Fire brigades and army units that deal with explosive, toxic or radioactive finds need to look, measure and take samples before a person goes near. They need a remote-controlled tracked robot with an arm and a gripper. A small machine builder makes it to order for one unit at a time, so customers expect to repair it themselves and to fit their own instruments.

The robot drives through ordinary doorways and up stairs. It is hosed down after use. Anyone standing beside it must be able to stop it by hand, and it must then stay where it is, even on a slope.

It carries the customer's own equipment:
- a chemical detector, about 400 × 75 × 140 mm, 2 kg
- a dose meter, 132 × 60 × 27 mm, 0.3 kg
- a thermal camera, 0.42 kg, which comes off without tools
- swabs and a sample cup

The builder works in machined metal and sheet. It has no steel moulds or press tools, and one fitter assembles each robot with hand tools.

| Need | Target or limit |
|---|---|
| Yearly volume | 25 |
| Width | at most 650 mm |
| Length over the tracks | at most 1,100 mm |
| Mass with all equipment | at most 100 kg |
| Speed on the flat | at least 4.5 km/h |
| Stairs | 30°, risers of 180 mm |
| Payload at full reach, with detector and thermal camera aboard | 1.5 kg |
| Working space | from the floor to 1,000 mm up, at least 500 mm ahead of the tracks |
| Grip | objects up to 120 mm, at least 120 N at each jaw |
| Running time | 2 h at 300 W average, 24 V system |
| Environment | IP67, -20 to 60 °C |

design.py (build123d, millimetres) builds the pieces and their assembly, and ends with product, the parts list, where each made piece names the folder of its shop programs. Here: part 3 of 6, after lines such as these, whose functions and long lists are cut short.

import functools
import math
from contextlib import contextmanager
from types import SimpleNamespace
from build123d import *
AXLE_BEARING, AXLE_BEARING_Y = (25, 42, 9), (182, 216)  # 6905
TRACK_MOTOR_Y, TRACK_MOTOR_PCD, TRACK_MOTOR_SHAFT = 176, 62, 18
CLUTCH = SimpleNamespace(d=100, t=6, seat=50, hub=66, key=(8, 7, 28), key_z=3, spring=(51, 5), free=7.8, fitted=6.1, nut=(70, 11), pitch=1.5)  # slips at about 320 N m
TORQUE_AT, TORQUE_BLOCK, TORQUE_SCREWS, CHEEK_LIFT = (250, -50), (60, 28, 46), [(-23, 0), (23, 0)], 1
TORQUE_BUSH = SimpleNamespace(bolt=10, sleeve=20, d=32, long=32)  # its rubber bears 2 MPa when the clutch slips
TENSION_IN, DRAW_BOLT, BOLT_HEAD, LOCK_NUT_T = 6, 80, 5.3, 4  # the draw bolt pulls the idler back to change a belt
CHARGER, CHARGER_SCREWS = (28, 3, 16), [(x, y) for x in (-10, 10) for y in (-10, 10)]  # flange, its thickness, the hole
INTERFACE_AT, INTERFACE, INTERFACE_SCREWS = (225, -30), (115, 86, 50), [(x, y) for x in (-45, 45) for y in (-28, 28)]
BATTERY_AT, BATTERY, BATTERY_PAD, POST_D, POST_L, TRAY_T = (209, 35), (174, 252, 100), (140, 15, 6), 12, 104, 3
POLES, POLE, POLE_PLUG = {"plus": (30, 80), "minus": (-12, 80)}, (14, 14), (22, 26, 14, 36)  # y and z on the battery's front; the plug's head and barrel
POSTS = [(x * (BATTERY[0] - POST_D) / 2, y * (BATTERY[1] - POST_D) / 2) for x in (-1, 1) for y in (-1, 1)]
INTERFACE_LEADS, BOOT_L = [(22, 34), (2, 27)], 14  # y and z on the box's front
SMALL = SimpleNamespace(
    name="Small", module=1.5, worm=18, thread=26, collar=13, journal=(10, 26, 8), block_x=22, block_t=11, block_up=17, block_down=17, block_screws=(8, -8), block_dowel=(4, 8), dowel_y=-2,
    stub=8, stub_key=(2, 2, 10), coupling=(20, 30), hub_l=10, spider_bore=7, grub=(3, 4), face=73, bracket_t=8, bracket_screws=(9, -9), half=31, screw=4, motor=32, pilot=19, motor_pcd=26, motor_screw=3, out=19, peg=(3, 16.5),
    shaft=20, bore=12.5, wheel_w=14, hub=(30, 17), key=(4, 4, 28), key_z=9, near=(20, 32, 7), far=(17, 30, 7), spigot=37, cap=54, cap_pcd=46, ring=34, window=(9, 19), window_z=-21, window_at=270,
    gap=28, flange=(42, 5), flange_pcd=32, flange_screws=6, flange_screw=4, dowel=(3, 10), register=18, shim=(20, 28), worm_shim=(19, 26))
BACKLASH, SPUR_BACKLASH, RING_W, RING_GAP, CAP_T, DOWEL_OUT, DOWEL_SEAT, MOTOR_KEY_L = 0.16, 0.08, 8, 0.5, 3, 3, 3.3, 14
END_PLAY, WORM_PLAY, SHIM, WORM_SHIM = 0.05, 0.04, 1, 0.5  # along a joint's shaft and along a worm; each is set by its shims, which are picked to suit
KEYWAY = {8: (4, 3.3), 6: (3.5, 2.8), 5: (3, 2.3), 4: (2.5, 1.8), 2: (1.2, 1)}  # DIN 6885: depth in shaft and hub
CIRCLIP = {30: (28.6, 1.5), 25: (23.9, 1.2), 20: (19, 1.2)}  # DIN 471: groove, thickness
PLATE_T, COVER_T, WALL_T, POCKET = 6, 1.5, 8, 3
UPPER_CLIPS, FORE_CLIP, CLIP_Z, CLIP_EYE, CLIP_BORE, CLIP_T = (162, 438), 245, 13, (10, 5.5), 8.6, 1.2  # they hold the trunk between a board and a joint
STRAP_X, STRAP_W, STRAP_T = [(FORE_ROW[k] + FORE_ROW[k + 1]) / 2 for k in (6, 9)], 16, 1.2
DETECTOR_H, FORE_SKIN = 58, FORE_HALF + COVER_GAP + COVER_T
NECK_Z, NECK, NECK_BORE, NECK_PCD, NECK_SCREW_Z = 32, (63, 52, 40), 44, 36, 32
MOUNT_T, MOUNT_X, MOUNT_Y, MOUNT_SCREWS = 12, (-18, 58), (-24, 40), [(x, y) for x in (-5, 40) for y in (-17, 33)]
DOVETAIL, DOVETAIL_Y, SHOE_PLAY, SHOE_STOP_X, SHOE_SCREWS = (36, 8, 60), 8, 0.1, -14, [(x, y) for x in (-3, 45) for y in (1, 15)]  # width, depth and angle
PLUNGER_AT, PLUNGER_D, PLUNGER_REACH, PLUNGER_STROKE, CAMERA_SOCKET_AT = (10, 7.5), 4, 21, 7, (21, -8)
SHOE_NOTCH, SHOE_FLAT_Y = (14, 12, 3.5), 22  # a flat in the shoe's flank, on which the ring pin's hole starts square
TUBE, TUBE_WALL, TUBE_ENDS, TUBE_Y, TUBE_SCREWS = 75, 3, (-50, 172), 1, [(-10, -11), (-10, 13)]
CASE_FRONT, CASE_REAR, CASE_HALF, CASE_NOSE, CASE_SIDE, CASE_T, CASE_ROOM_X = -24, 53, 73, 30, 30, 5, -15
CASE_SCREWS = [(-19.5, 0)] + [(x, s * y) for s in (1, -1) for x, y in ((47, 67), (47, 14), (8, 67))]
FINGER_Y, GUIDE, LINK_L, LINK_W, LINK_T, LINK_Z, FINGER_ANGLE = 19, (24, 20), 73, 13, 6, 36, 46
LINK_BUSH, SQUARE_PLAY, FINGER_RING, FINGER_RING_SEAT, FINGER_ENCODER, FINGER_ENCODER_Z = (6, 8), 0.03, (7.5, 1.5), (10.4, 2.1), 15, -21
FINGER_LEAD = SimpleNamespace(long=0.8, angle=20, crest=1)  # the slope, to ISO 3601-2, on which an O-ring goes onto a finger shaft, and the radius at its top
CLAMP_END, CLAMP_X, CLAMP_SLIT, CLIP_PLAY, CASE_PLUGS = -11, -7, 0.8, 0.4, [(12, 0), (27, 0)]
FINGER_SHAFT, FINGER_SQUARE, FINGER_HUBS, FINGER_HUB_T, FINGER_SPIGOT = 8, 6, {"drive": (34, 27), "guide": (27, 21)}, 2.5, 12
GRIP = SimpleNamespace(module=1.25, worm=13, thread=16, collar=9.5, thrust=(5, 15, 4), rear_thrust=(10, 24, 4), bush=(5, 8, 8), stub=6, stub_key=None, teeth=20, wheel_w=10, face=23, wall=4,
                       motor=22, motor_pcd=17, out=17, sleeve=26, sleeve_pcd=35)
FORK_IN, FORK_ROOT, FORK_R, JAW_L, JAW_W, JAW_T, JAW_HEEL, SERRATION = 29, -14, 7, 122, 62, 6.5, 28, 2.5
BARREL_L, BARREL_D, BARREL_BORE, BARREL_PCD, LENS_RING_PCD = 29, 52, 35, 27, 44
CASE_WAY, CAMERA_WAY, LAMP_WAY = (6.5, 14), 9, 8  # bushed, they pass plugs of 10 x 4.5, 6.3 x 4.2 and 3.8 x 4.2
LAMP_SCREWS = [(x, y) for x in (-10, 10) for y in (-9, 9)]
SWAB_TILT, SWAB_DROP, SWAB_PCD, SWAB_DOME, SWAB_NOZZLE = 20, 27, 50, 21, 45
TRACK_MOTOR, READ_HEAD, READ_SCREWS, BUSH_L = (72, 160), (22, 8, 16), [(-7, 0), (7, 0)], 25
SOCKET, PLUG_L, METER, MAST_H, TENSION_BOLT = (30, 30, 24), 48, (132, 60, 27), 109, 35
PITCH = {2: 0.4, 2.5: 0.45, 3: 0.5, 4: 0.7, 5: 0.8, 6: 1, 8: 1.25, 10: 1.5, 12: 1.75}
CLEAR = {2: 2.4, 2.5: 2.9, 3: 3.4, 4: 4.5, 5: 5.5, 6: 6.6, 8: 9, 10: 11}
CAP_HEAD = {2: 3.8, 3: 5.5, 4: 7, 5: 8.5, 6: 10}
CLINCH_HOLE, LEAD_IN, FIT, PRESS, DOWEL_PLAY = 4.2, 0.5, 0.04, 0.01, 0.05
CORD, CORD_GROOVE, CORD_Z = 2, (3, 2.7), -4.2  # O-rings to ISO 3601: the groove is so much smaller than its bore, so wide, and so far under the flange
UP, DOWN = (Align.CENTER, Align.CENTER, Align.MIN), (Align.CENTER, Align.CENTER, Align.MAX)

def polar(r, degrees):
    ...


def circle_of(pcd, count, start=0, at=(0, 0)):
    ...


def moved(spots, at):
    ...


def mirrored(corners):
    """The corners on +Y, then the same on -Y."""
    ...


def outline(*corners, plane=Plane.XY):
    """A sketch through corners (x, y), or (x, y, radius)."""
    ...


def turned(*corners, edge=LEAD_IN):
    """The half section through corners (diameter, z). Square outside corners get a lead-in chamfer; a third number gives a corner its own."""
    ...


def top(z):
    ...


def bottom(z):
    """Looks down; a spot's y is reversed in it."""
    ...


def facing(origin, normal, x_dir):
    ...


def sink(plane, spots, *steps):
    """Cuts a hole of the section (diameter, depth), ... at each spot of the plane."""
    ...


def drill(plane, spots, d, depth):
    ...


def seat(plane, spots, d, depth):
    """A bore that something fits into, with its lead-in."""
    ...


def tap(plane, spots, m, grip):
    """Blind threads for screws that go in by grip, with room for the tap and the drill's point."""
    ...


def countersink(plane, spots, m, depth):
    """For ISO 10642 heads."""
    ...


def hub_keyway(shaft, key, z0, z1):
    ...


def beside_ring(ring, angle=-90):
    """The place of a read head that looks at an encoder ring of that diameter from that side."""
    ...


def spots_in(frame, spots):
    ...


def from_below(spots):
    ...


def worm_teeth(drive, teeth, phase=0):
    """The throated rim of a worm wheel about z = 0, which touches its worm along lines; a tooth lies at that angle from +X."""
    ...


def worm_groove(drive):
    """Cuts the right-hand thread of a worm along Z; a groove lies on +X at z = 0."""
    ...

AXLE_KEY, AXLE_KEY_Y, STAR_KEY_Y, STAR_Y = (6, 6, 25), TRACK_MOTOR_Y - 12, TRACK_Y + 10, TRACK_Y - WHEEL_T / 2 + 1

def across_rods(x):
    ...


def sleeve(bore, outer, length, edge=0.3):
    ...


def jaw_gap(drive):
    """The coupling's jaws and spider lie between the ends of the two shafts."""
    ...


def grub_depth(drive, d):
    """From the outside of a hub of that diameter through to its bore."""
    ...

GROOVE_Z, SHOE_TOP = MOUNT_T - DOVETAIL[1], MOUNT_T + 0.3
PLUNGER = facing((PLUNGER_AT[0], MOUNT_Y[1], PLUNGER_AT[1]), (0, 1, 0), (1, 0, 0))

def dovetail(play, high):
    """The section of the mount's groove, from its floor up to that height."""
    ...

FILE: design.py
def make_camera_mount():
    """The camera's shoe slides in from behind up to a dowel, and the ring pin holds it there."""
    (front, rear), (low, high) = MOUNT_X, MOUNT_Y
    with BuildPart() as mount:
        extrude(outline((front, low, 4), (rear, low, 4), (rear, high, 4), (front, high, 4)), amount=MOUNT_T)
        extrude(dovetail(0, MOUNT_T), amount=rear, both=True, mode=Mode.SUBTRACT)
        countersink(top(MOUNT_T), MOUNT_SCREWS, 4, MOUNT_T)
        drill(top(GROOVE_Z), [(SHOE_STOP_X, DOVETAIL_Y)], SMALL.block_dowel[0] - 2 * PRESS, GROOVE_Z)
        sink(PLUNGER, [(0, 0)], (6, 0), (6, 12), (5, 12), (5, PLUNGER_REACH))
    return mount.part


def make_camera_shoe():
    """In the mount's frame."""
    front = SHOE_STOP_X + SMALL.block_dowel[0] / 2
    with BuildPart() as shoe:
        extrude(Pos(front, 0, 0) * dovetail(SHOE_PLAY, SHOE_TOP), amount=MOUNT_X[1] - front)
        with BuildSketch(top(GROOVE_Z)) as notch:
            with Locations((PLUNGER_AT[0], SHOE_FLAT_Y)):
                RectangleRounded(*SHOE_NOTCH, align=(Align.CENTER, Align.MIN))
        extrude(notch.sketch, amount=SHOE_TOP - GROOVE_Z, mode=Mode.SUBTRACT)
        countersink(bottom(GROOVE_Z), from_below(SHOE_SCREWS), 4, SHOE_TOP)
        sink(PLUNGER, [(0, 0)], (PLUNGER_D + 0.1, 0), (PLUNGER_D + 0.1, PLUNGER_REACH + 1), (0, PLUNGER_REACH + 1 + 0.3 * (PLUNGER_D + 0.1)))
    return shoe.part


def make_camera_tube():
    """Shields the thermal camera; z = 0 lies on its shoe."""
    with BuildPart() as tube:
        with BuildSketch(facing((TUBE_ENDS[0], TUBE_Y, TUBE / 2), (1, 0, 0), (0, 1, 0))):
            RectangleRounded(TUBE, TUBE, 4)
            RectangleRounded(TUBE - 2 * TUBE_WALL, TUBE - 2 * TUBE_WALL, 1, mode=Mode.SUBTRACT)
        extrude(amount=TUBE_ENDS[1] - TUBE_ENDS[0])
        drill(top(TUBE_WALL), SHOE_SCREWS, CLEAR[4], TUBE_WALL)
        drill(top(TUBE), TUBE_SCREWS, CLEAR[4], TUBE_WALL)
    return tube.part


# ================================================================ gripper
def make_gripper_neck():
    """+Z is forward and X upward."""
    high, wide, long = NECK
    with BuildPart() as neck:
        with BuildSketch():
            RectangleRounded(high, wide, 6)
        extrude(amount=long)
        seat(top(long), [(0, 0)], NECK_BORE, long - 5)
        seat(bottom(0), [(0, 0)], 20, 5)
        drill(top(5), circle_of(NECK_PCD, 6), CLEAR[3], 5)
        for s in (1, -1):
            countersink(facing((s * high / 2, 0, NECK_SCREW_Z), (s, 0, 0), (0, 0, 1)), [(0, 0)], 5, high / 2)
    return neck.part


SLEEVE_COLLAR, SLEEVE_SCREWS, SLEEVE_LEADS = 16, circle_of(GRIP.sleeve_pcd, 4, 45), circle_of(GRIP.sleeve_pcd, 2, 90)


def case_ways(plane):
    with BuildSketch() as ways:
        with Locations(*SLEEVE_LEADS):
            SlotOverall(CASE_WAY[1], CASE_WAY[0])
    return plane * ways.sketch


def sleeve_notches():
    """They lead on from the case's ways, and the neck closes them."""
    with BuildSketch() as notches:
        with Locations(*[(x, y + math.copysign(CASE_WAY[0] / 2, y)) for x, y in SLEEVE_LEADS]):
            RectangleRounded(CASE_WAY[1], 2 * CASE_WAY[0], CASE_WAY[0] / 2)
    return notches.sketch


def make_motor_sleeve():
    """Holds the gripper's motor, backs the rear thrust bearing, and is the gripper's spigot in the neck; z = 0 lies on the case's rear face, +Z is forward."""
    face = CASE_REAR - GRIP.face
    with BuildPart() as holder:
        revolve(turned((GRIP.motor + 0.4, -SLEEVE_COLLAR), (NECK_BORE - FIT, -SLEEVE_COLLAR), (NECK_BORE - FIT, 0), (GRIP.sleeve - FIT, 0), (GRIP.sleeve - FIT, face + GRIP.wall), (12.02, face + GRIP.wall, 0), (12.02, face, 0), (GRIP.motor + 0.4, face)), Axis.Z)
        countersink(top(face + GRIP.wall), circle_of(GRIP.motor_pcd, 4, 45), 2, GRIP.wall)
        drill(top(0), SLEEVE_SCREWS, CLEAR[3], SLEEVE_COLLAR)
        extrude(sleeve_notches(), amount=-SLEEVE_COLLAR, mode=Mode.SUBTRACT)
        for s in (1, -1):
            drill(facing((s * NECK_BORE / 2, 0, NECK_SCREW_Z - NECK[2]), (s, 0, 0), (0, 0, 1)), [(0, 0)], 5, NECK_BORE / 2)
    return holder.part


FINGER_AXES = {"drive": (0, FINGER_Y), "guide": (GUIDE[0], FINGER_Y + GUIDE[1])}
CASE_SLOPE = math.degrees(math.atan2(-CASE_FRONT, CASE_HALF - CASE_NOSE))
LAMP = Plane(Pos(CASE_FRONT / 2, (CASE_HALF + CASE_NOSE) / 2, -CASE_T / 2) * Rot(0, 0, -CASE_SLOPE) * Rot(0, -90, 0))
LAMPS = [LAMP, Plane(Pos(0, 0, -CASE_T) * Rot(180, 0, 0) * LAMP.location)]
CASE_NOSE_FACE = facing((CASE_FRONT, 0, 0), (-1, 0, 0), (0, 1, 0))
CASE_REAR_FACE, BARREL_LEAD = facing((CASE_REAR, 0, 0), (1, 0, 0), (0, 1, 0)), (0, 12.5)
FINGER_HEAD = Pos(*FINGER_AXES["drive"], CASE_T - CASE_SIDE) * beside_ring(FINGER_ENCODER, 30)  # the hub outside covers its threads


def case_outline():
    return outline(*mirrored([(CASE_FRONT, CASE_NOSE, 5), (0, CASE_HALF, 5), (CASE_REAR, CASE_HALF, 5)]))


def hub_holes(plane):
    for kind, (x, y) in FINGER_AXES.items():
        for s in (1, -1):
            seat(plane, [(x, s * y)], FINGER_SPIGOT, CASE_T)
            drill(plane, circle_of(FINGER_HUBS[kind][1], 6, 30, (x, s * y)), 2.5, CASE_T)


def make_gripper_case():
    with BuildPart() as case:
        extrude(top(-CASE_SIDE) * case_outline(), amount=2 * CASE_SIDE - CASE_T)
        extrude(top(CASE_T - CASE_SIDE) * outline(*mirrored([(CASE_ROOM_X, 28, 7), (3, 61, 7), (41, 61, 7)])), amount=2 * CASE_SIDE, mode=Mode.SUBTRACT)
        hub_holes(bottom(-CASE_SIDE))
        drill(bottom(-CASE_SIDE), from_below(spots_in(FINGER_HEAD, READ_SCREWS)) + CASE_PLUGS, 3, CASE_T)
        tap(top(CASE_SIDE - CASE_T), CASE_SCREWS, 3, 5)
        seat(CASE_REAR_FACE, [(0, 0)], GRIP.sleeve, 12)
        tap(CASE_REAR_FACE, SLEEVE_SCREWS, 3, 6)
        extrude(case_ways(CASE_REAR_FACE), amount=-12, mode=Mode.SUBTRACT)
        seat(CASE_NOSE_FACE, [(0, 0)], GRIP.bush[1], 9)
        tap(CASE_NOSE_FACE, circle_of(BARREL_PCD, 4, 45), 3, 5)
        drill(CASE_NOSE_FACE, [BARREL_LEAD], CAMERA_WAY, 9)
        for plane in LAMPS:
            tap(plane, LAMP_SCREWS, 2.5, 3)
            drill(plane, [(0, 0)], LAMP_WAY, 10)
    return case.part


def make_gripper_cover():
    with BuildPart() as cover:
        extrude(case_outline(), amount=CASE_T)
        hub_holes(top(CASE_T))
        drill(top(CASE_T), CASE_SCREWS, CLEAR[3], CASE_T)
    return cover.part


def finger_hub(kind):
    """A plain bearing for a finger shaft, with an O-ring under the link; z = 0 lies on the case."""
    d, pcd = FINGER_HUBS[kind]
    end, (ring, deep) = LINK_Z - CASE_SIDE - 0.2, FINGER_RING_SEAT
    with BuildPart() as hub:
        revolve(turned((FINGER_SHAFT, -CASE_T), (FINGER_SPIGOT - FIT, -CASE_T), (FINGER_SPIGOT - FIT, 0), (d, 0), (d, FINGER_HUB_T), (13, FINGER_HUB_T), (13, end),
                       (ring, end), (ring, end - deep), (FINGER_SHAFT, end - deep), edge=0.4), Axis.Z)
        drill(top(FINGER_HUB_T), circle_of(pcd, 6, 30), CLEAR[2.5], FINGER_HUB_T)
    return hub.part


def make_drive_hub():
    return finger_hub("drive")


def make_guide_hub():
    return finger_hub("guide")


FINGER_END, FINGER_PIN_Z = LINK_Z + LINK_T - 0.2, 16
FINGER_LAND, FINGER_LAND_Z = FINGER_SHAFT - 0.05, LINK_Z - FINGER_LEAD.long
FINGER_CORNERS = FINGER_LAND - 2 * FINGER_LEAD.long * math.tan(math.radians(FINGER_LEAD.angle))


def make_finger_shaft():
    """An O-ring clears the corners of each square, and the slope behind it opens the ring onto the ground land."""
    half = [(FINGER_LAND, FINGER_LAND_Z), (FINGER_CORNERS, LINK_Z), (FINGER_CORNERS, FINGER_END), (0, FINGER_END)]
    with BuildPart() as shaft:
        revolve(turned(*[(d, -z) for d, z in reversed(half)], *half, edge=0.3), Axis.Z)
        fillet(shaft.edges().filter_by(GeomType.CIRCLE).group_by(SortBy.RADIUS)[-1], FINGER_LEAD.crest)
        with BuildSketch(top(LINK_Z), top(-LINK_Z - LINK_T)):
            Circle(FINGER_SHAFT)
            Rectangle(FINGER_SQUARE - SQUARE_PLAY, FINGER_SQUARE - SQUARE_PLAY, mode=Mode.SUBTRACT)
        extrude(amount=LINK_T, mode=Mode.SUBTRACT)
        for end in (top(FINGER_END), bottom(-FINGER_END)):
            tap(end, [(0, 0)], 3, 5.5)
        drill(facing((FINGER_SHAFT / 2, 0, FINGER_PIN_Z), (1, 0, 0), (0, 0, 1)), [(0, 0)], 3, FINGER_SHAFT)
    return shaft.part


def make_finger_wheel():
    """Its pin lies a quarter pitch from a tooth, so that it meshes on either side of the worm."""
    with BuildPart() as wheel:
        add(worm_teeth(GRIP, GRIP.teeth, 90 / GRIP.teeth))
        Cylinder(7, FINGER_PIN_Z + 4, align=UP)
        seat(top(FINGER_PIN_Z + 4), [(0, 0)], FINGER_SHAFT, FINGER_PIN_Z + 4 + GRIP.wheel_w / 2)
        drill(facing((7, 0, FINGER_PIN_Z), (1, 0, 0), (0, 0, 1)), [(0, 0)], 3, 14)
    return wheel.part


GRIP_SHOULDERS = (GRIP.wall + GRIP.rear_thrust[2] - GRIP.face, -CASE_ROOM_X - GRIP.thrust[2] - WORM_SHIM - WORM_PLAY)


def make_gripper_worm():
    """+Z is forward. It lies between two thrust bearings; the motor's shaft only turns it, and slides in its flatted bore."""
    (back, shoulder), d, end = GRIP_SHOULDERS, GRIP.bush[0] - FIT, -CASE_FRONT - 1
    tip, half, rear, tail = GRIP.worm + 2 * GRIP.module, GRIP.thread / 2, 2.5 - GRIP.face, GRIP.rear_thrust[0] - FIT
    with BuildPart() as shaft:
        revolve(turned((0, rear), (tail, rear), (tail, back), (20, back), (20, back + 2.5), (GRIP.collar, back + 2.5), (GRIP.collar, -half), (tip, -half, 0), (tip, half, 0), (GRIP.collar, half),
                       (GRIP.collar, shoulder), (d, shoulder), (d, end), (0, end), edge=0.3), Axis.Z)
        with BuildSketch(top(GRIP.out - GRIP.face + 1)):
            Circle(GRIP.stub / 2 + 0.01)
            split(bisect_by=Plane.YZ.offset(shaft_flat(GRIP.stub) + 0.01), keep=Keep.BOTTOM)
        extrude(amount=-0.7 * GRIP.out, mode=Mode.SUBTRACT)
        drill(bottom(rear), [(0, 0)], GRIP.stub + 0.02, 4)
        worm_groove(GRIP)
    return shaft.part


def link_outline(clamped):
    with BuildSketch() as link:
        with Locations((LINK_L / 2, 0)):
            SlotCenterToCenter(LINK_L, LINK_W)
        if clamped:
            with Locations((CLAMP_END / 2 + 1, 0)):
                RectangleRounded(2 - CLAMP_END, LINK_W, 1)
            Rectangle(-CLAMP_END, CLAMP_SLIT, align=(Align.MAX, Align.CENTER), mode=Mode.SUBTRACT)
    return link.sketch


CLAMP_SIDE = facing((CLAMP_X, LINK_W / 2, LINK_T / 2), (0, 1, 0), (1, 0, 0))


def make_drive_link():
    """Its slit end is drawn tight on the shaft's square."""
    with BuildPart() as link:
        extrude(link_outline(True), amount=LINK_T)
        Box(FINGER_SQUARE, FINGER_SQUARE, LINK_T, align=UP, mode=Mode.SUBTRACT)
        drill(top(LINK_T), [(LINK_L, 0)], LINK_BUSH[1], LINK_T)
        sink(CLAMP_SIDE, [(0, 0)], (CLEAR[3], 0), (CLEAR[3], LINK_W / 2), (3, LINK_W / 2), (3, LINK_W))
    return link.part


def make_guide_link():
    """It only turns its shaft, and carries no torque."""
    with BuildPart() as link:
        extrude(link_outline(False), amount=LINK_T)
        with BuildSketch():
            Circle(FINGER_SHAFT / 2 + 0.1)
            Rectangle(FINGER_SQUARE + 0.15, FINGER_SQUARE + 0.15, mode=Mode.INTERSECT)
        extrude(amount=LINK_T, mode=Mode.SUBTRACT)
        drill(top(LINK_T), [(LINK_L, 0)], LINK_BUSH[1], LINK_T)
    return link.part


CARRIER_PINS, CARRIER_BAR = [(0, 0), GUIDE], (-FINGER_Y + JAW_T + 1.5, -1)

def make_jaw_carrier():
    """A fork about the drive link's pin; the jaw lies toward -X and grips toward -Y."""
    low, high = CARRIER_BAR
    half, (x, y) = LINK_Z - 0.2, polar(LINK_W / 2, math.degrees(math.atan2(GUIDE[0], -GUIDE[1])))
    with BuildPart() as carrier:
        with BuildSketch():
            SlotCenterPoint((GUIDE[0] / 2, GUIDE[1] / 2), GUIDE, LINK_W)
            add(outline((-JAW_HEEL, low), (-5, low, 6), (4, -4), (x, y), (x - (y - high) * GUIDE[0] / GUIDE[1], high, 6), (-JAW_HEEL, high)))
        extrude(amount=half, both=True)
        with BuildSketch(Plane.XZ):
            with Locations((FORK_ROOT, 0)):
                RectangleRounded(80, 2 * FORK_IN, FORK_R, align=(Align.MIN, Align.CENTER))
        extrude(amount=40, both=True, mode=Mode.SUBTRACT)
        drill(top(half), CARRIER_PINS, 6, 2 * half)
        tap(facing((-JAW_HEEL, (low + high) / 2, 0), (-1, 0, 0), (0, 1, 0)), [(0, 0)], 5, 7)
    return carrier.part


def make_finger_pin():
    """Pressed into the carrier from inside; z counts from the gripper's middle."""
    groove = LINK_Z + LINK_T + CLIP_PLAY
    with BuildPart() as pin:
        revolve(turned((0, FORK_IN - 1.5), (9, FORK_IN - 1.5), (9, FORK_IN), (6.03, FORK_IN), (6.03, LINK_Z - 0.8), (5.95, LINK_Z - 0.3), (5.95, groove, 0), (5, groove), (5, groove + 0.75), (5.95, groove + 0.75, 0),
                       (5.95, groove + 2.5), (0, groove + 2.5), edge=0.3), Axis.Z)
    return pin.part


JAW_TEETH = [-JAW_L + SERRATION * (k + 1) for k in range(38)]


def make_jaw():
    """In the carrier's frame; its ledge lies under the carrier's bar."""
    low, high = CARRIER_BAR
    plan = facing((0, -FINGER_Y, 0), (0, 1, 0), (1, 0, 0))
    with BuildPart() as jaw:
        extrude(plan * outline(*mirrored([(-JAW_L, JAW_W / 2, 6), (4 - JAW_HEEL, JAW_W / 2, 2)])), amount=JAW_T)
        extrude(plan * outline(*mirrored([(-JAW_HEEL - 13, JAW_W / 2, 4), (4 - JAW_HEEL, JAW_W / 2, 2)])), amount=FINGER_Y + low)
        extrude(plan * outline(*mirrored([(-JAW_HEEL - 13, JAW_W / 2, 4), (-JAW_HEEL, JAW_W / 2)])), amount=FINGER_Y + high)
        with BuildSketch():
            with Locations(*[(x, -FINGER_Y) for x in JAW_TEETH]):
                RegularPolygon(1, 4)
        extrude(amount=JAW_W, both=True, mode=Mode.SUBTRACT)
        drill(facing((-JAW_HEEL - 13, (low + high) / 2, 0), (-1, 0, 0), (0, 1, 0)), [(0, 0)], CLEAR[5], 13)
    return jaw.part


def swab_foot():
    """On the jaw's back at its tip, with X forward."""
    return facing((-JAW_L, JAW_T - FINGER_Y, 0), (0, 1, 0), (-1, 0, 0))


def make_accessory_jaw():
    """The lower jaw has blind threads in its back for the swab bracket"""
    with BuildPart() as jaw:
        add(make_jaw())
        tap(swab_foot(), SWAB_FOOT_SCREWS, 3, SWAB_SCREW_L - SWAB_T)
    return jaw.part


def make_camera_barrel():
    with BuildPart() as barrel:
        revolve(turned((12, 0), (BARREL_D - 4, 0), (BARREL_D - 4, 12), (BARREL_D, 17), (BARREL_D, BARREL_L), (38.2, BARREL_L), (38.2, BARREL_L - 3), (BARREL_BORE, BARREL_L - 3), (BARREL_BORE, 3), (12, 3)), Axis.Z)
        drill(top(3), circle_of(BARREL_PCD, 4, 45), CLEAR[3], 3)
        drill(top(3), [BARREL_LEAD], CAMERA_WAY + 0.5, 3)
        tap(top(BARREL_L), circle_of(LENS_RING_PCD, 6, 30), 2.5, 5)
    return barrel.part


def make_lens_ring():
    with BuildPart() as ring:
        Cylinder(BARREL_D / 2, 3, align=UP)
        drill(top(3), [(0, 0)], BARREL_BORE - 1, 3)
        drill(top(3), circle_of(LENS_RING_PCD, 6, 30), CLEAR[2.5], 3)
    return ring.part


SWAB_T, SWAB_W, SWAB_FOOT, SWAB_LEG, SWAB_SCREWS = 2, 56, 18, 30, [(14, -12), (14, 12)]
SWAB_FOOT_SCREWS, SWAB_SCREW_L = [(-11.25, y) for y in (-18, 0, 18)], 5  # under the crest of a tooth
SWAB_FACE = Plane(Pos(0, 0, 2 * SWAB_T) * Rot(0, SWAB_TILT - 90, 0) * Pos(0, 0, -SWAB_T))  # the leg's inner face


def swab_leg():
    return outline(*mirrored([(0, SWAB_W / 2), (SWAB_LEG, SWAB_W / 2, 4)]))


def make_swab_bracket():
    """Its foot lies on z = 0 toward -X, and its leg is bent up from x = 0."""
    with BuildPart() as bracket:
        Box(SWAB_FOOT, SWAB_W, SWAB_T, align=(Align.MAX, Align.CENTER, Align.MIN))
        with BuildSketch(facing((0, 0, SWAB_T / 2), (1, 0, 0), (0, 1, 0))):
            Rectangle(SWAB_W, SWAB_T)
        revolve(axis=Axis((0, 0, 2 * SWAB_T), (0, -1, 0)), revolution_arc=90 - SWAB_TILT)
        extrude(SWAB_FACE * swab_leg(), amount=-SWAB_T)
        drill(SWAB_FACE, SWAB_SCREWS, CLEAR[3], SWAB_T)
        drill(top(SWAB_T), SWAB_FOOT_SCREWS, CLEAR[3], SWAB_T)
    return bracket.part


def make_swab_holder():
    """A ring of magnets round a dome that takes the swab."""
    with BuildPart() as holder:
        with BuildSketch():
            Circle(30)
            with PolarLocations(34, 4, 45):
                Circle(10, mode=Mode.SUBTRACT)
        extrude(amount=8)
        with Locations((0, 0, 8)):
            Cylinder(30, 5, align=UP)
        with Locations((0, 0, SWAB_DOME)):
            Sphere(21, arc_size1=0)
        Cylinder(21, SWAB_DOME, align=UP)
        Cylinder(4.5, SWAB_NOZZLE, align=UP)
        drill(top(13), circle_of(SWAB_PCD, 12, 15), 6.1, 3)
        sink(top(SWAB_NOZZLE), [(0, 0)], (5, 0), (5, 10), (3, 10), (3, 15))
        drill(bottom(0), moved(SWAB_SCREWS, (-SWAB_DROP, 0)), 4, 7)
    return holder.part


# ================================================================ standard parts
BUTTON_HEAD = {2.5: (4.7, 1.4), 3: (5.7, 1.65), 4: (7.6, 2.2), 5: (9.5, 2.75), 6: (10.5, 3.3)}
HEX_KEY = {2: 1.3, 2.5: 1.5, 3: 2, 4: 2.5, 5: 3, 6: 4, 10: 6}


def hexagon(across, z, height, mode=Mode.ADD):
    with BuildSketch(top(z)) as flats:
        RegularPolygon(across / 2, 6, major_radius=False)
    extrude(flats.sketch, amount=height, mode=mode)


def make_screw(kind, m, length):
    """Button ISO 7380, cap ISO 4762, countersunk ISO 10642 or set screw ISO 4026."""
    d, h = BUTTON_HEAD.get(m, (0, 0))
    head = {"Button": [(m, 0), (d, 0), (d, 0.2 * h), (0.8 * d, 0.7 * h), (0.48 * d, h)], "Cap": [(m, 0), (CAP_HEAD.get(m), 0), (CAP_HEAD.get(m), m)],
            "Countersunk": [(m, -0.62 * m), (2.24 * m, 0)], "Set": [(m, 0)]}[kind]
    crown = head[-1][1]
    with BuildPart() as screw:
        revolve(turned((0, -length), (m, -length), *head, (0, crown), edge=0), Axis.Z)
        hexagon(m / 2 if kind == "Set" else HEX_KEY[m], crown, -0.4 * m, Mode.SUBTRACT)
    return screw.part


def make_bolt(length):
    with BuildPart() as bolt:
        Cylinder(4, length, align=DOWN)
        hexagon(13, 0, BOLT_HEAD)
    return bolt.part


def make_nut(m, across, height):
    with BuildPart() as nut:
        hexagon(across, 0, height)
        drill(top(height), [(0, 0)], m, height)
    return nut.part


def make_dome_nut():
    with BuildPart() as nut:
        hexagon(16, 0, 8)
        Cylinder(7.5, 12.5, align=UP)
        with Locations((0, 0, 12.5)):
            Sphere(7.5)
        drill(bottom(0), [(0, 0)], 10, 12)
    return nut.part


def make_pin(d, length):
    with BuildPart() as pin:
        Cylinder(d / 2, length, align=UP)
    return pin.part


def make_insert(m, length):
    with BuildPart() as insert:
        Cylinder(m / 2 + 0.5, length, align=DOWN)
        drill(top(0), [(0, 0)], m, length)
    return insert.part


def make_key(wide, high, length):
    """Lies along Z, and stands on x = 0."""
    with BuildPart() as key:
        with BuildSketch(facing((0, 0, 0), (1, 0, 0), (0, 0, 1))):
            SlotOverall(length, wide)
        extrude(amount=high)
    return key.part


def make_circlip(shaft):
    groove, t = CIRCLIP[shaft]
    with BuildPart() as clip:
        with BuildSketch():
            with Locations((0, 0.6)):
                Circle(groove / 2 + 2.6)
            with Locations((0, -groove / 2)):
                RectangleRounded(11, 8, 1.5)
            Circle(groove / 2, mode=Mode.SUBTRACT)
            Rectangle(4, groove, align=(Align.CENTER, Align.MAX), mode=Mode.SUBTRACT)
            with Locations(*[(s * 3.7, -groove / 2 - 1.9) for s in (1, -1)]):
                Circle(0.9, mode=Mode.SUBTRACT)
        extrude(amount=t)
    return clip.part


def make_e_clip(groove, outer, t):
    """Open toward +X."""
    with BuildPart() as clip:
        with BuildSketch():
            Circle(outer / 2)
            Circle(groove / 2, mode=Mode.SUBTRACT)
            Rectangle(outer, 0.85 * groove, align=(Align.MIN, Align.CENTER), mode=Mode.SUBTRACT)
        extrude(amount=t)
    return clip.part


def race(size):
    return size[0] + 0.32 * (size[1] - size[0])


def make_inner_ring(size):
    return sleeve(size[0], race(size), size[2])


def make_outer_ring(size):
    """With its balls and seals."""
    d, outer, wide = size
    bore, land = race(size) + 0.6, outer - 0.32 * (outer - d)
    with BuildPart() as ring:
        revolve(turned((bore, 0.3), (land, 0.3), (land, 0), (outer, 0, 0.3), (outer, wide, 0.3), (land, wide), (land, wide - 0.3), (bore, wide - 0.3), edge=0), Axis.Z)
    return ring.part


def make_o_ring(bore, cord=CORD):
    with BuildPart() as ring:
        Torus((bore + cord) / 2, cord / 2)
    return ring.part


def make_shaft_seal(d, outer, wide):
    """One lip keeps the grease in, the other water and grit out; both press on the shaft."""
    with BuildPart() as seal:
        revolve(turned((d + 2, 0), (outer + 0.2, 0, 0.4), (outer + 0.2, wide), (d + 2, wide), (d - 0.6, 0.75 * wide), (d + 2, wide / 2), (d - 0.6, wide / 4), edge=0), Axis.Z)
    return seal.part


def make_disc_spring():
    """As fitted; it stands on its outer edge."""
    bore, t = CLUTCH.spring
    with BuildPart() as spring:
        revolve(turned((CLUTCH.d, 0), (CLUTCH.d, t), (bore, CLUTCH.fitted), (bore, CLUTCH.fitted - t), edge=0), Axis.Z)
    return spring.part


def make_shaft_nut():
    d, high = CLUTCH.nut
    with BuildPart() as nut:
        add(sleeve(CLUTCH.seat, d, high))
        with PolarLocations(d / 2, 4):
            Box(5, 6, high, align=UP, mode=Mode.SUBTRACT)
    return nut.part


def make_torque_bush():
    """Rubber, bonded between two steel sleeves, of which the inner one is the longer."""
    bore, inner, outer, half, short = TORQUE_BUSH.bolt + 0.2, TORQUE_BUSH.sleeve, TORQUE_BUSH.d + FIT, TORQUE_BUSH.long / 2, TORQUE_BLOCK[1] / 2
    with BuildPart() as bush:
        revolve(turned((bore, -half), (inner, -half), (inner, -short), (outer, -short), (outer, short), (inner, short), (inner, half), (bore, half)), Axis.Z)
    return bush.part


def make_cable_clip():
    """Its tab lies on z = 0, and its eye runs along X."""
    with BuildPart() as clip:
        with BuildSketch(across_rods(0)):
            with Locations(CLIP_EYE):
                Circle(CLIP_BORE / 2 + CLIP_T)
            with Locations((-4.5, 0)):
                Rectangle(CLIP_EYE[0] + 6, CLIP_T, align=Align.MIN)
            with Locations(CLIP_EYE):
                Circle(CLIP_BORE / 2, mode=Mode.SUBTRACT)
        extrude(amount=4.5, both=True)
        drill(top(CLIP_T), [(0, 0)], CLEAR[3], CLIP_T)
    return clip.part


def make_window_bush(wide, long, deep):
    with BuildPart() as bush:
        with BuildSketch():
            SlotOverall(long + FIT, wide + FIT)
            SlotOverall(long - 0.8, wide - 0.8, mode=Mode.SUBTRACT)
        extrude(amount=deep)
    return bush.part


# ================================================================ bought units
def make_motor_case(d, length, pilot, pcd, m, shaft):
    """Gearhead, motor, brake and encoder behind the face at z = 0."""
    with BuildPart() as case:
        revolve(turned((0, -length), (d - 3, -length), (d - 3, 16 - length), (d - 1, 16 - length), (d - 1, -0.45 * length), (d, -0.45 * length), (d, 0), (pilot, 0), (pilot, 2), (shaft + 0.1, 2), (shaft + 0.1, -10), (0, -10)), Axis.Z)
        drill(top(0), circle_of(pcd, 4, 45), m, 2.5 * m)
    return case.part


def make_motor_shaft(d, length, key):
    """With its key, or else a flat."""
    with BuildPart() as shaft:
        revolve(turned((0, -9.95), (d, -9.95), (d, length), (0, length), edge=0.3), Axis.Z)
        if key:
            add(Pos(d / 2 - KEYWAY[key[0]][0], 0, length - 1 - MOTOR_KEY_L / 2) * make_key(*key[:2], MOTOR_KEY_L))
        else:
            with Locations((shaft_flat(d), 0, length)):
                Box(d, d, 0.7 * length, align=(Align.MIN, Align.CENTER, Align.MAX), mode=Mode.SUBTRACT)
    return shaft.part


def shaft_flat(d):
    return d / 2 - 0.5


def make_track_motor():
    """Its pilot holds the axle's inner bearing in."""
    d, length = TRACK_MOTOR
    pilot = AXLE_BEARING_Y[0] - TRACK_MOTOR_Y - END_PLAY
    with BuildPart() as case:
        revolve(turned((0, -length), (d - 10, -length), (d - 10, 30 - length), (d - 2, 30 - length), (d - 2, -70), (d, -70), (d, 0), (AXLE_BEARING[1] - FIT, 0), (AXLE_BEARING[1] - FIT, pilot), (37, pilot), (37, 0), (28.1, 0), (28.1, -3), (32.1, -3), (32.1, -32), (0, -32)), Axis.Z)
        drill(top(0), circle_of(TRACK_MOTOR_PCD, 4, 45), 5, 14)
    return case.part


def make_track_motor_output():
    with BuildPart() as hollow:
        revolve(turned((0, -31.95), (32, -31.95), (32, -3.05), (28, -3.05), (28, 2), (TRACK_MOTOR_SHAFT + 0.02, 2), (TRACK_MOTOR_SHAFT + 0.02, -28), (0, -28)), Axis.Z)
        hub_keyway(TRACK_MOTOR_SHAFT, AXLE_KEY, -28, 2)
    return hollow.part


def make_coupling(drive):
    """Two keyed hubs, with the jaws and the spider between them."""
    (d, length), bore, gap = drive.coupling, drive.stub + 0.02, jaw_gap(drive) / 2
    half = [(drive.spider_bore, gap - 0.2), (bore, gap - 0.2), (bore, length / 2), (d, length / 2), (d, gap), (d - 2, gap)]
    with BuildPart() as coupling:
        revolve(turned(*half, *[(across, -z) for across, z in reversed(half)]), Axis.Z)
        for z0, z1 in ((gap - 0.2, length), (-length, 0.2 - gap)):
            hub_keyway(drive.stub, drive.stub_key, z0, z1)
        drill(facing((d / 2, 0, 0), (1, 0, 0), (0, 0, 1)), grub_spots(drive), drive.grub[0], grub_depth(drive, d))
    return coupling.part


def grub_spots(drive):
    return [(s * (drive.coupling[1] - drive.hub_l) / 2, 0) for s in (1, -1)]


def make_block(size, screws=(), m=4, radius=3):
    """A housed unit that stands on z = 0, with threads in its foot."""
    with BuildPart() as unit:
        with BuildSketch():
            RectangleRounded(size[0], size[1], radius)
        extrude(amount=size[2])
        fillet(unit.edges().group_by(Axis.Z)[-1], radius / 2)
        if screws:
            drill(bottom(0), [(x, -y) for x, y in screws], m, 2.5 * m)
    return unit.part


def make_read_head():
    with BuildPart() as head:
        add(make_block(READ_HEAD, radius=0.6))
        countersink(top(READ_HEAD[2]), READ_SCREWS, 3, READ_HEAD[2])
    return head.part


def make_keyed_ring(drive):
    with BuildPart() as ring:
        add(sleeve(drive.shaft + 0.02, drive.ring, RING_W))
        hub_keyway(drive.shaft, drive.key, 0, RING_W)
    return ring.part


def make_charging_socket():
    """With its cap on; the charger and its angled plug are no part of the robot."""
    wide, t, hole = CHARGER
    with BuildPart() as socket:
        with BuildSketch():
            RectangleRounded(wide, wide, 3)
        extrude(amount=t)
        add(make_round((hole - 0.2, -12), (hole - 0.2, 0), (19, 0), (19, t + 1.5)))
        drill(top(t), CHARGER_SCREWS, CLEAR[3], t)
    return socket.part


def make_interface_box():
    with BuildPart() as box:
        add(make_block(INTERFACE, INTERFACE_SCREWS, radius=5))
        with Locations(*[facing((-INTERFACE[0] / 2, y, z), (-1, 0, 0), (0, 1, 0)) for y, z in INTERFACE_LEADS]):
            Cone(4, 3.5, BOOT_L, align=UP)
        with BuildSketch(top(INTERFACE[2])):
            with Locations((12, 0)):
                RectangleRounded(8, 32, 1.5)
        extrude(amount=-0.8, mode=Mode.SUBTRACT)
    return box.part


def make_dose_meter():
    """With its display, its button, and two screws in its front."""
    long, wide, high = METER
    with BuildPart() as meter:
        add(make_block(METER))
        with BuildSketch(top(high)):
            with Locations((-17, 4)):
                RectangleRounded(22, 36, 2)
        extrude(amount=-1, mode=Mode.SUBTRACT)
        sink(top(high), [(-2, -20)], (8, 0), (8, 1), (6, 1), (6, 0.2))
        add([make_screw("Button", 2.5, 1).moved(facing((-long / 2, y, 19), (-1, 0, 0), (0, 1, 0)).location) for y in (-14, 14)])
    return meter.part


def pole(name):
    """Looks out of the battery's front; its X is the way in which the lead leaves the plug."""
    return facing((-BATTERY[0] / 2, *POLES[name]), (-1, 0, 0), (0, 1 if name == "plus" else -1, 0))


def make_battery_plug():
    """Angled; z = 0 lies on the battery."""
    head, long, barrel, reach = POLE_PLUG
    with BuildPart() as plug:
        add(make_round((head, 0), (head, long), edge=1))
        with Locations(across_rods(0).location * Pos(0, long - barrel / 2 - 2)):
            Cylinder(barrel / 2, reach, align=UP)
        drill(bottom(0), [(0, 0)], POLE[0] - FIT, POLE[1] + 0.5)
    return plug.part


def make_battery():
    with BuildPart() as battery:
        Box(*BATTERY, align=UP)
        with Locations(*map(pole, POLES)):
            Cylinder(POLE[0] / 2, POLE[1], align=UP)
        with Locations(*POSTS):
            Box(POST_D + 2, POST_D + 2, BATTERY[2], align=UP, mode=Mode.SUBTRACT)
    return battery.part


def make_round(*corners, edge=0.3):
    """A unit with the section (diameter, z), ... from its rear end to its front."""
    with BuildPart() as unit:
        revolve(turned((0, corners[0][1]), *corners, (0, corners[-1][1]), edge=edge), Axis.Z)
    return unit.part


def make_payload_socket():
    """Its outlet looks along +X."""
    with BuildPart() as socket:
        add(make_block(SOCKET, radius=2))
        Cylinder(8, 10, align=DOWN)
        drill(facing((SOCKET[0] / 2, 0, SOCKET[2] / 2), (1, 0, 0), (0, 1, 0)), [(0, 0)], 12, 9)
    return socket.part


def make_strap(buckle, *corners):
    """A band about Z round a load with these corners on +Y; its cam buckle stands at (x, y) and looks out at that angle."""
    x, y, angle = buckle
    seat_plane = facing((x, y, 0), (*polar(1, angle), 0), (0, 0, 1)).offset(STRAP_T)
    with BuildPart() as strap:
        with BuildSketch():
            add(outline(*mirrored(corners)))
            offset(amount=STRAP_T)
            add(outline(*mirrored(corners)), mode=Mode.SUBTRACT)
        extrude(amount=STRAP_W / 2, both=True)
        with Locations(seat_plane):
            Box(STRAP_W + 4, 24, 2, align=UP)
            with Locations(*[(s * (STRAP_W / 2 + 1.25), 0) for s in (1, -1)]):
                Box(1.5, 24, 7, align=UP)
            with Locations((0, 6, 4.5)):
                Cylinder(2, STRAP_W + 2, rotation=(0, 90, 0))
            with Locations(Pos(0, -2, 5) * Rot(-8, 0, 0)):
                Box(STRAP_W - 2, 16, 1.5)
    return strap.part


def make_plunger_body():
    with BuildPart() as body:
        Cylinder(3, 10, align=DOWN)
        hexagon(8, 0, PLUNGER_STROKE + 4)
        add(make_round((PLUNGER_D + 0.05, -10), (PLUNGER_D + 0.05, 0), (5.6, 0), (5.6, PLUNGER_STROKE + 2), (3, PLUNGER_STROKE + 2), (3, PLUNGER_STROKE + 4), edge=0), mode=Mode.SUBTRACT)
    return body.part


def make_ring_pin():
    """Pulled up by its ring, it frees the camera."""
    eye = PLUNGER_STROKE + 6
    with BuildPart() as pin:
        add(make_round((PLUNGER_D, -PLUNGER_REACH), (PLUNGER_D, 0), (5.5, 0), (5.5, 2), (2.9, 2), (2.9, eye + 2)))
        with Locations(facing((0, 0, eye + 9), (0, 1, 0), (1, 0, 0))):
            Torus(9, 0.9)
    return pin.part


def make_finger_lamp():
    with BuildPart() as lamp:
        with BuildSketch():
            RectangleRounded(27, 25, 3)
        extrude(amount=3)
        with Locations((-5.5, 0, 3), (5.5, 0, 3)):
            Cylinder(4, 1, align=UP)
        drill(top(3), LAMP_SCREWS, CLEAR[2.5], 3)
    return lamp.part


def make_thermal_camera():
    """In the tube's frame; it looks along -X."""
    with BuildPart() as camera:
        with Locations((25, TUBE_Y, TUBE / 2)):
            Box(90, 60, TUBE - 2 * TUBE_WALL)
        with Locations(facing((-20, TUBE_Y, TUBE / 2), (-1, 0, 0), (0, 1, 0))):
            Cylinder(22, 22, align=UP)
        drill(bottom(TUBE_WALL), from_below(SHOE_SCREWS), 4, 10)
        drill(top(TUBE - TUBE_WALL), TUBE_SCREWS, 4, 10)
    return camera.part


def make_detector():
    """Hand-held flame photometer; it lies along X with its foot on z = 0, and sniffs at +X."""
    half = SMALL.half + PLATE_T
    along = lambda x, z: facing((x, 0, z), (1, 0, 0), (0, 1, 0))
    section = lambda x, high, crown: outline((-half, 2, 3), (half, 2, 3), (half, high - 22, 8), (crown, high, 6), (-crown, high, 6), (-half, high - 22, 8), plane=along(x, 0))
    chin = facing((368, 0, 22), (4, 0, -5), (0, 1, 0))
    panel = outline((52, 9, 3), (302, 9, 3), (326, 30, 3), (326, 66, 3), (252, 66, 3), (226, 46, 3), (52, 46, 3))
    with BuildPart() as detector:
        extrude(outline((-half, 2, 3), (half, 2, 3), (half, DETECTOR_H, 6), (-half, DETECTOR_H, 6), plane=along(40, 0)), amount=190)
        loft([section(210, 62, 24), section(245, 95, 20), section(340, 95, 20), section(395, 78, 18)], ruled=True)
        with Locations((217, 0, 0)):
            Box(350, 56, 3, align=UP)
        split(bisect_by=chin, keep=Keep.BOTTOM)
        sink(chin, [(0, 0)], (48, 0), (30, 3), (30, 6))  # the exhaust
        for s in (1, -1):  # the seams of the side panels
            with BuildSketch(Plane.XZ.offset(s * half)):
                add(panel)
                offset(amount=-1, mode=Mode.SUBTRACT)
            extrude(amount=0.6, both=True, mode=Mode.SUBTRACT)
        with Locations((78, 0, DETECTOR_H)):
            Box(20, 30, 40, align=UP)
        add(make_round((10, -19), (10, -15), (6, -15), (6, 15), (10, 15), (10, 19)).moved(facing((78, 0, 70), (0, 1, 0), (1, 0, 0)).location))  # the handle's bolt
        add(make_round((14, 31), (14, 38), (18, 38), (18, 41)).moved((along(0, 24).location * Pos(-16, 0))))  # the switch
        add(make_round((52, 30), (58, 34), (58, 42), (50, 55), (50, 68), (48, 68), (48, 69), (50, 69), (50, 71), (46, 71), (46, 95), (42, 95), (42, 200)).moved(along(0, 108).location))
        loft([plane * Face(Wire.make_circle(21)) for plane in (along(200, 108), facing((234, 0, 107), (3, 0, -1), (0, 1, 0)), facing((280, 0, 68), (3, 0, -2), (0, 1, 0)))], ruled=True)
        add(make_round((32, 390), (32, 398), (25, 410), (17, 410), (17, 425), (20, 425), (20, 432)).moved(along(0, 59).location))
    return detector.part


# ================================================================ the pieces
PIECES, SHAPES, MOTOR_CAPS = {}, {}, {}
ALUMINIUM, SHEET, STAINLESS = "aluminium 6061-T6", "aluminium 5052-H32", "stainless steel 303"
BLACK, OLIVE = "black anodised", "#3e4c2e paint"


def made(material, finish, *functions):
    for function in functions:
        folder = function.__name__.removeprefix("make_")
        name = folder.replace("_", " ").capitalize()
        PIECES[name], SHAPES[name] = {"folder": folder, "material": material, "finish": finish}, function


def bought(name, sold_as, function, *sizes, **words):
    PIECES[name], SHAPES[name] = {"bought": sold_as, **words}, functools.partial(function, *sizes)


def unit(material, finish, grams, *threads):
    return {"material": material, "finish": finish, "grams": grams, **({"threads": [thread for some in threads for thread in some]} if threads else {})}


def threads(plane, spots, m, depth, pitch=None, male=False):
    frame = plane.location
    return [{"male": male, "d": m, "pitch": pitch or PITCH[m], "from": point(frame, *spot, 0), "to": point(frame, *spot, -depth)} for spot in spots]


def point(frame, *at):
    return [round(v, 3) for v in (frame * Pos(*at or (0, 0, 0))).position]


def heading(frame, way=(0, 0, 1)):
    return [round(v, 5) for v in (frame * Pos(*way)).position - frame.position]


def housed(name, sold_as, size, screws, material, grams, m=4):
    bought(name, sold_as, make_block, size, screws, m, **unit(material, "aluminium" if material == ALUMINIUM else "black plastic", grams, threads(bottom(0), [(x, -y) for x, y in screws], m, 2.5 * m)))


def gear_motor(name, sold_as, drive, length, grams, pilot, m, shaft, out):
    sold_as, MOTOR_CAPS[name] = f"brushless planetary gear motor {drive.motor} mm, 24 V, {sold_as}", (drive.motor - 3, length)
    bought(name, sold_as, make_motor_case, drive.motor, length, pilot, drive.motor_pcd, m, shaft, **unit("steel", "blackened steel", grams, threads(top(0), circle_of(drive.motor_pcd, 4, 45), m, 2.5 * m)))
    bought(f"{name} shaft", sold_as, make_motor_shaft, shaft, out, drive.stub_key, **unit("steel", "steel", round(shaft**2 * (out + 10) / 170)))
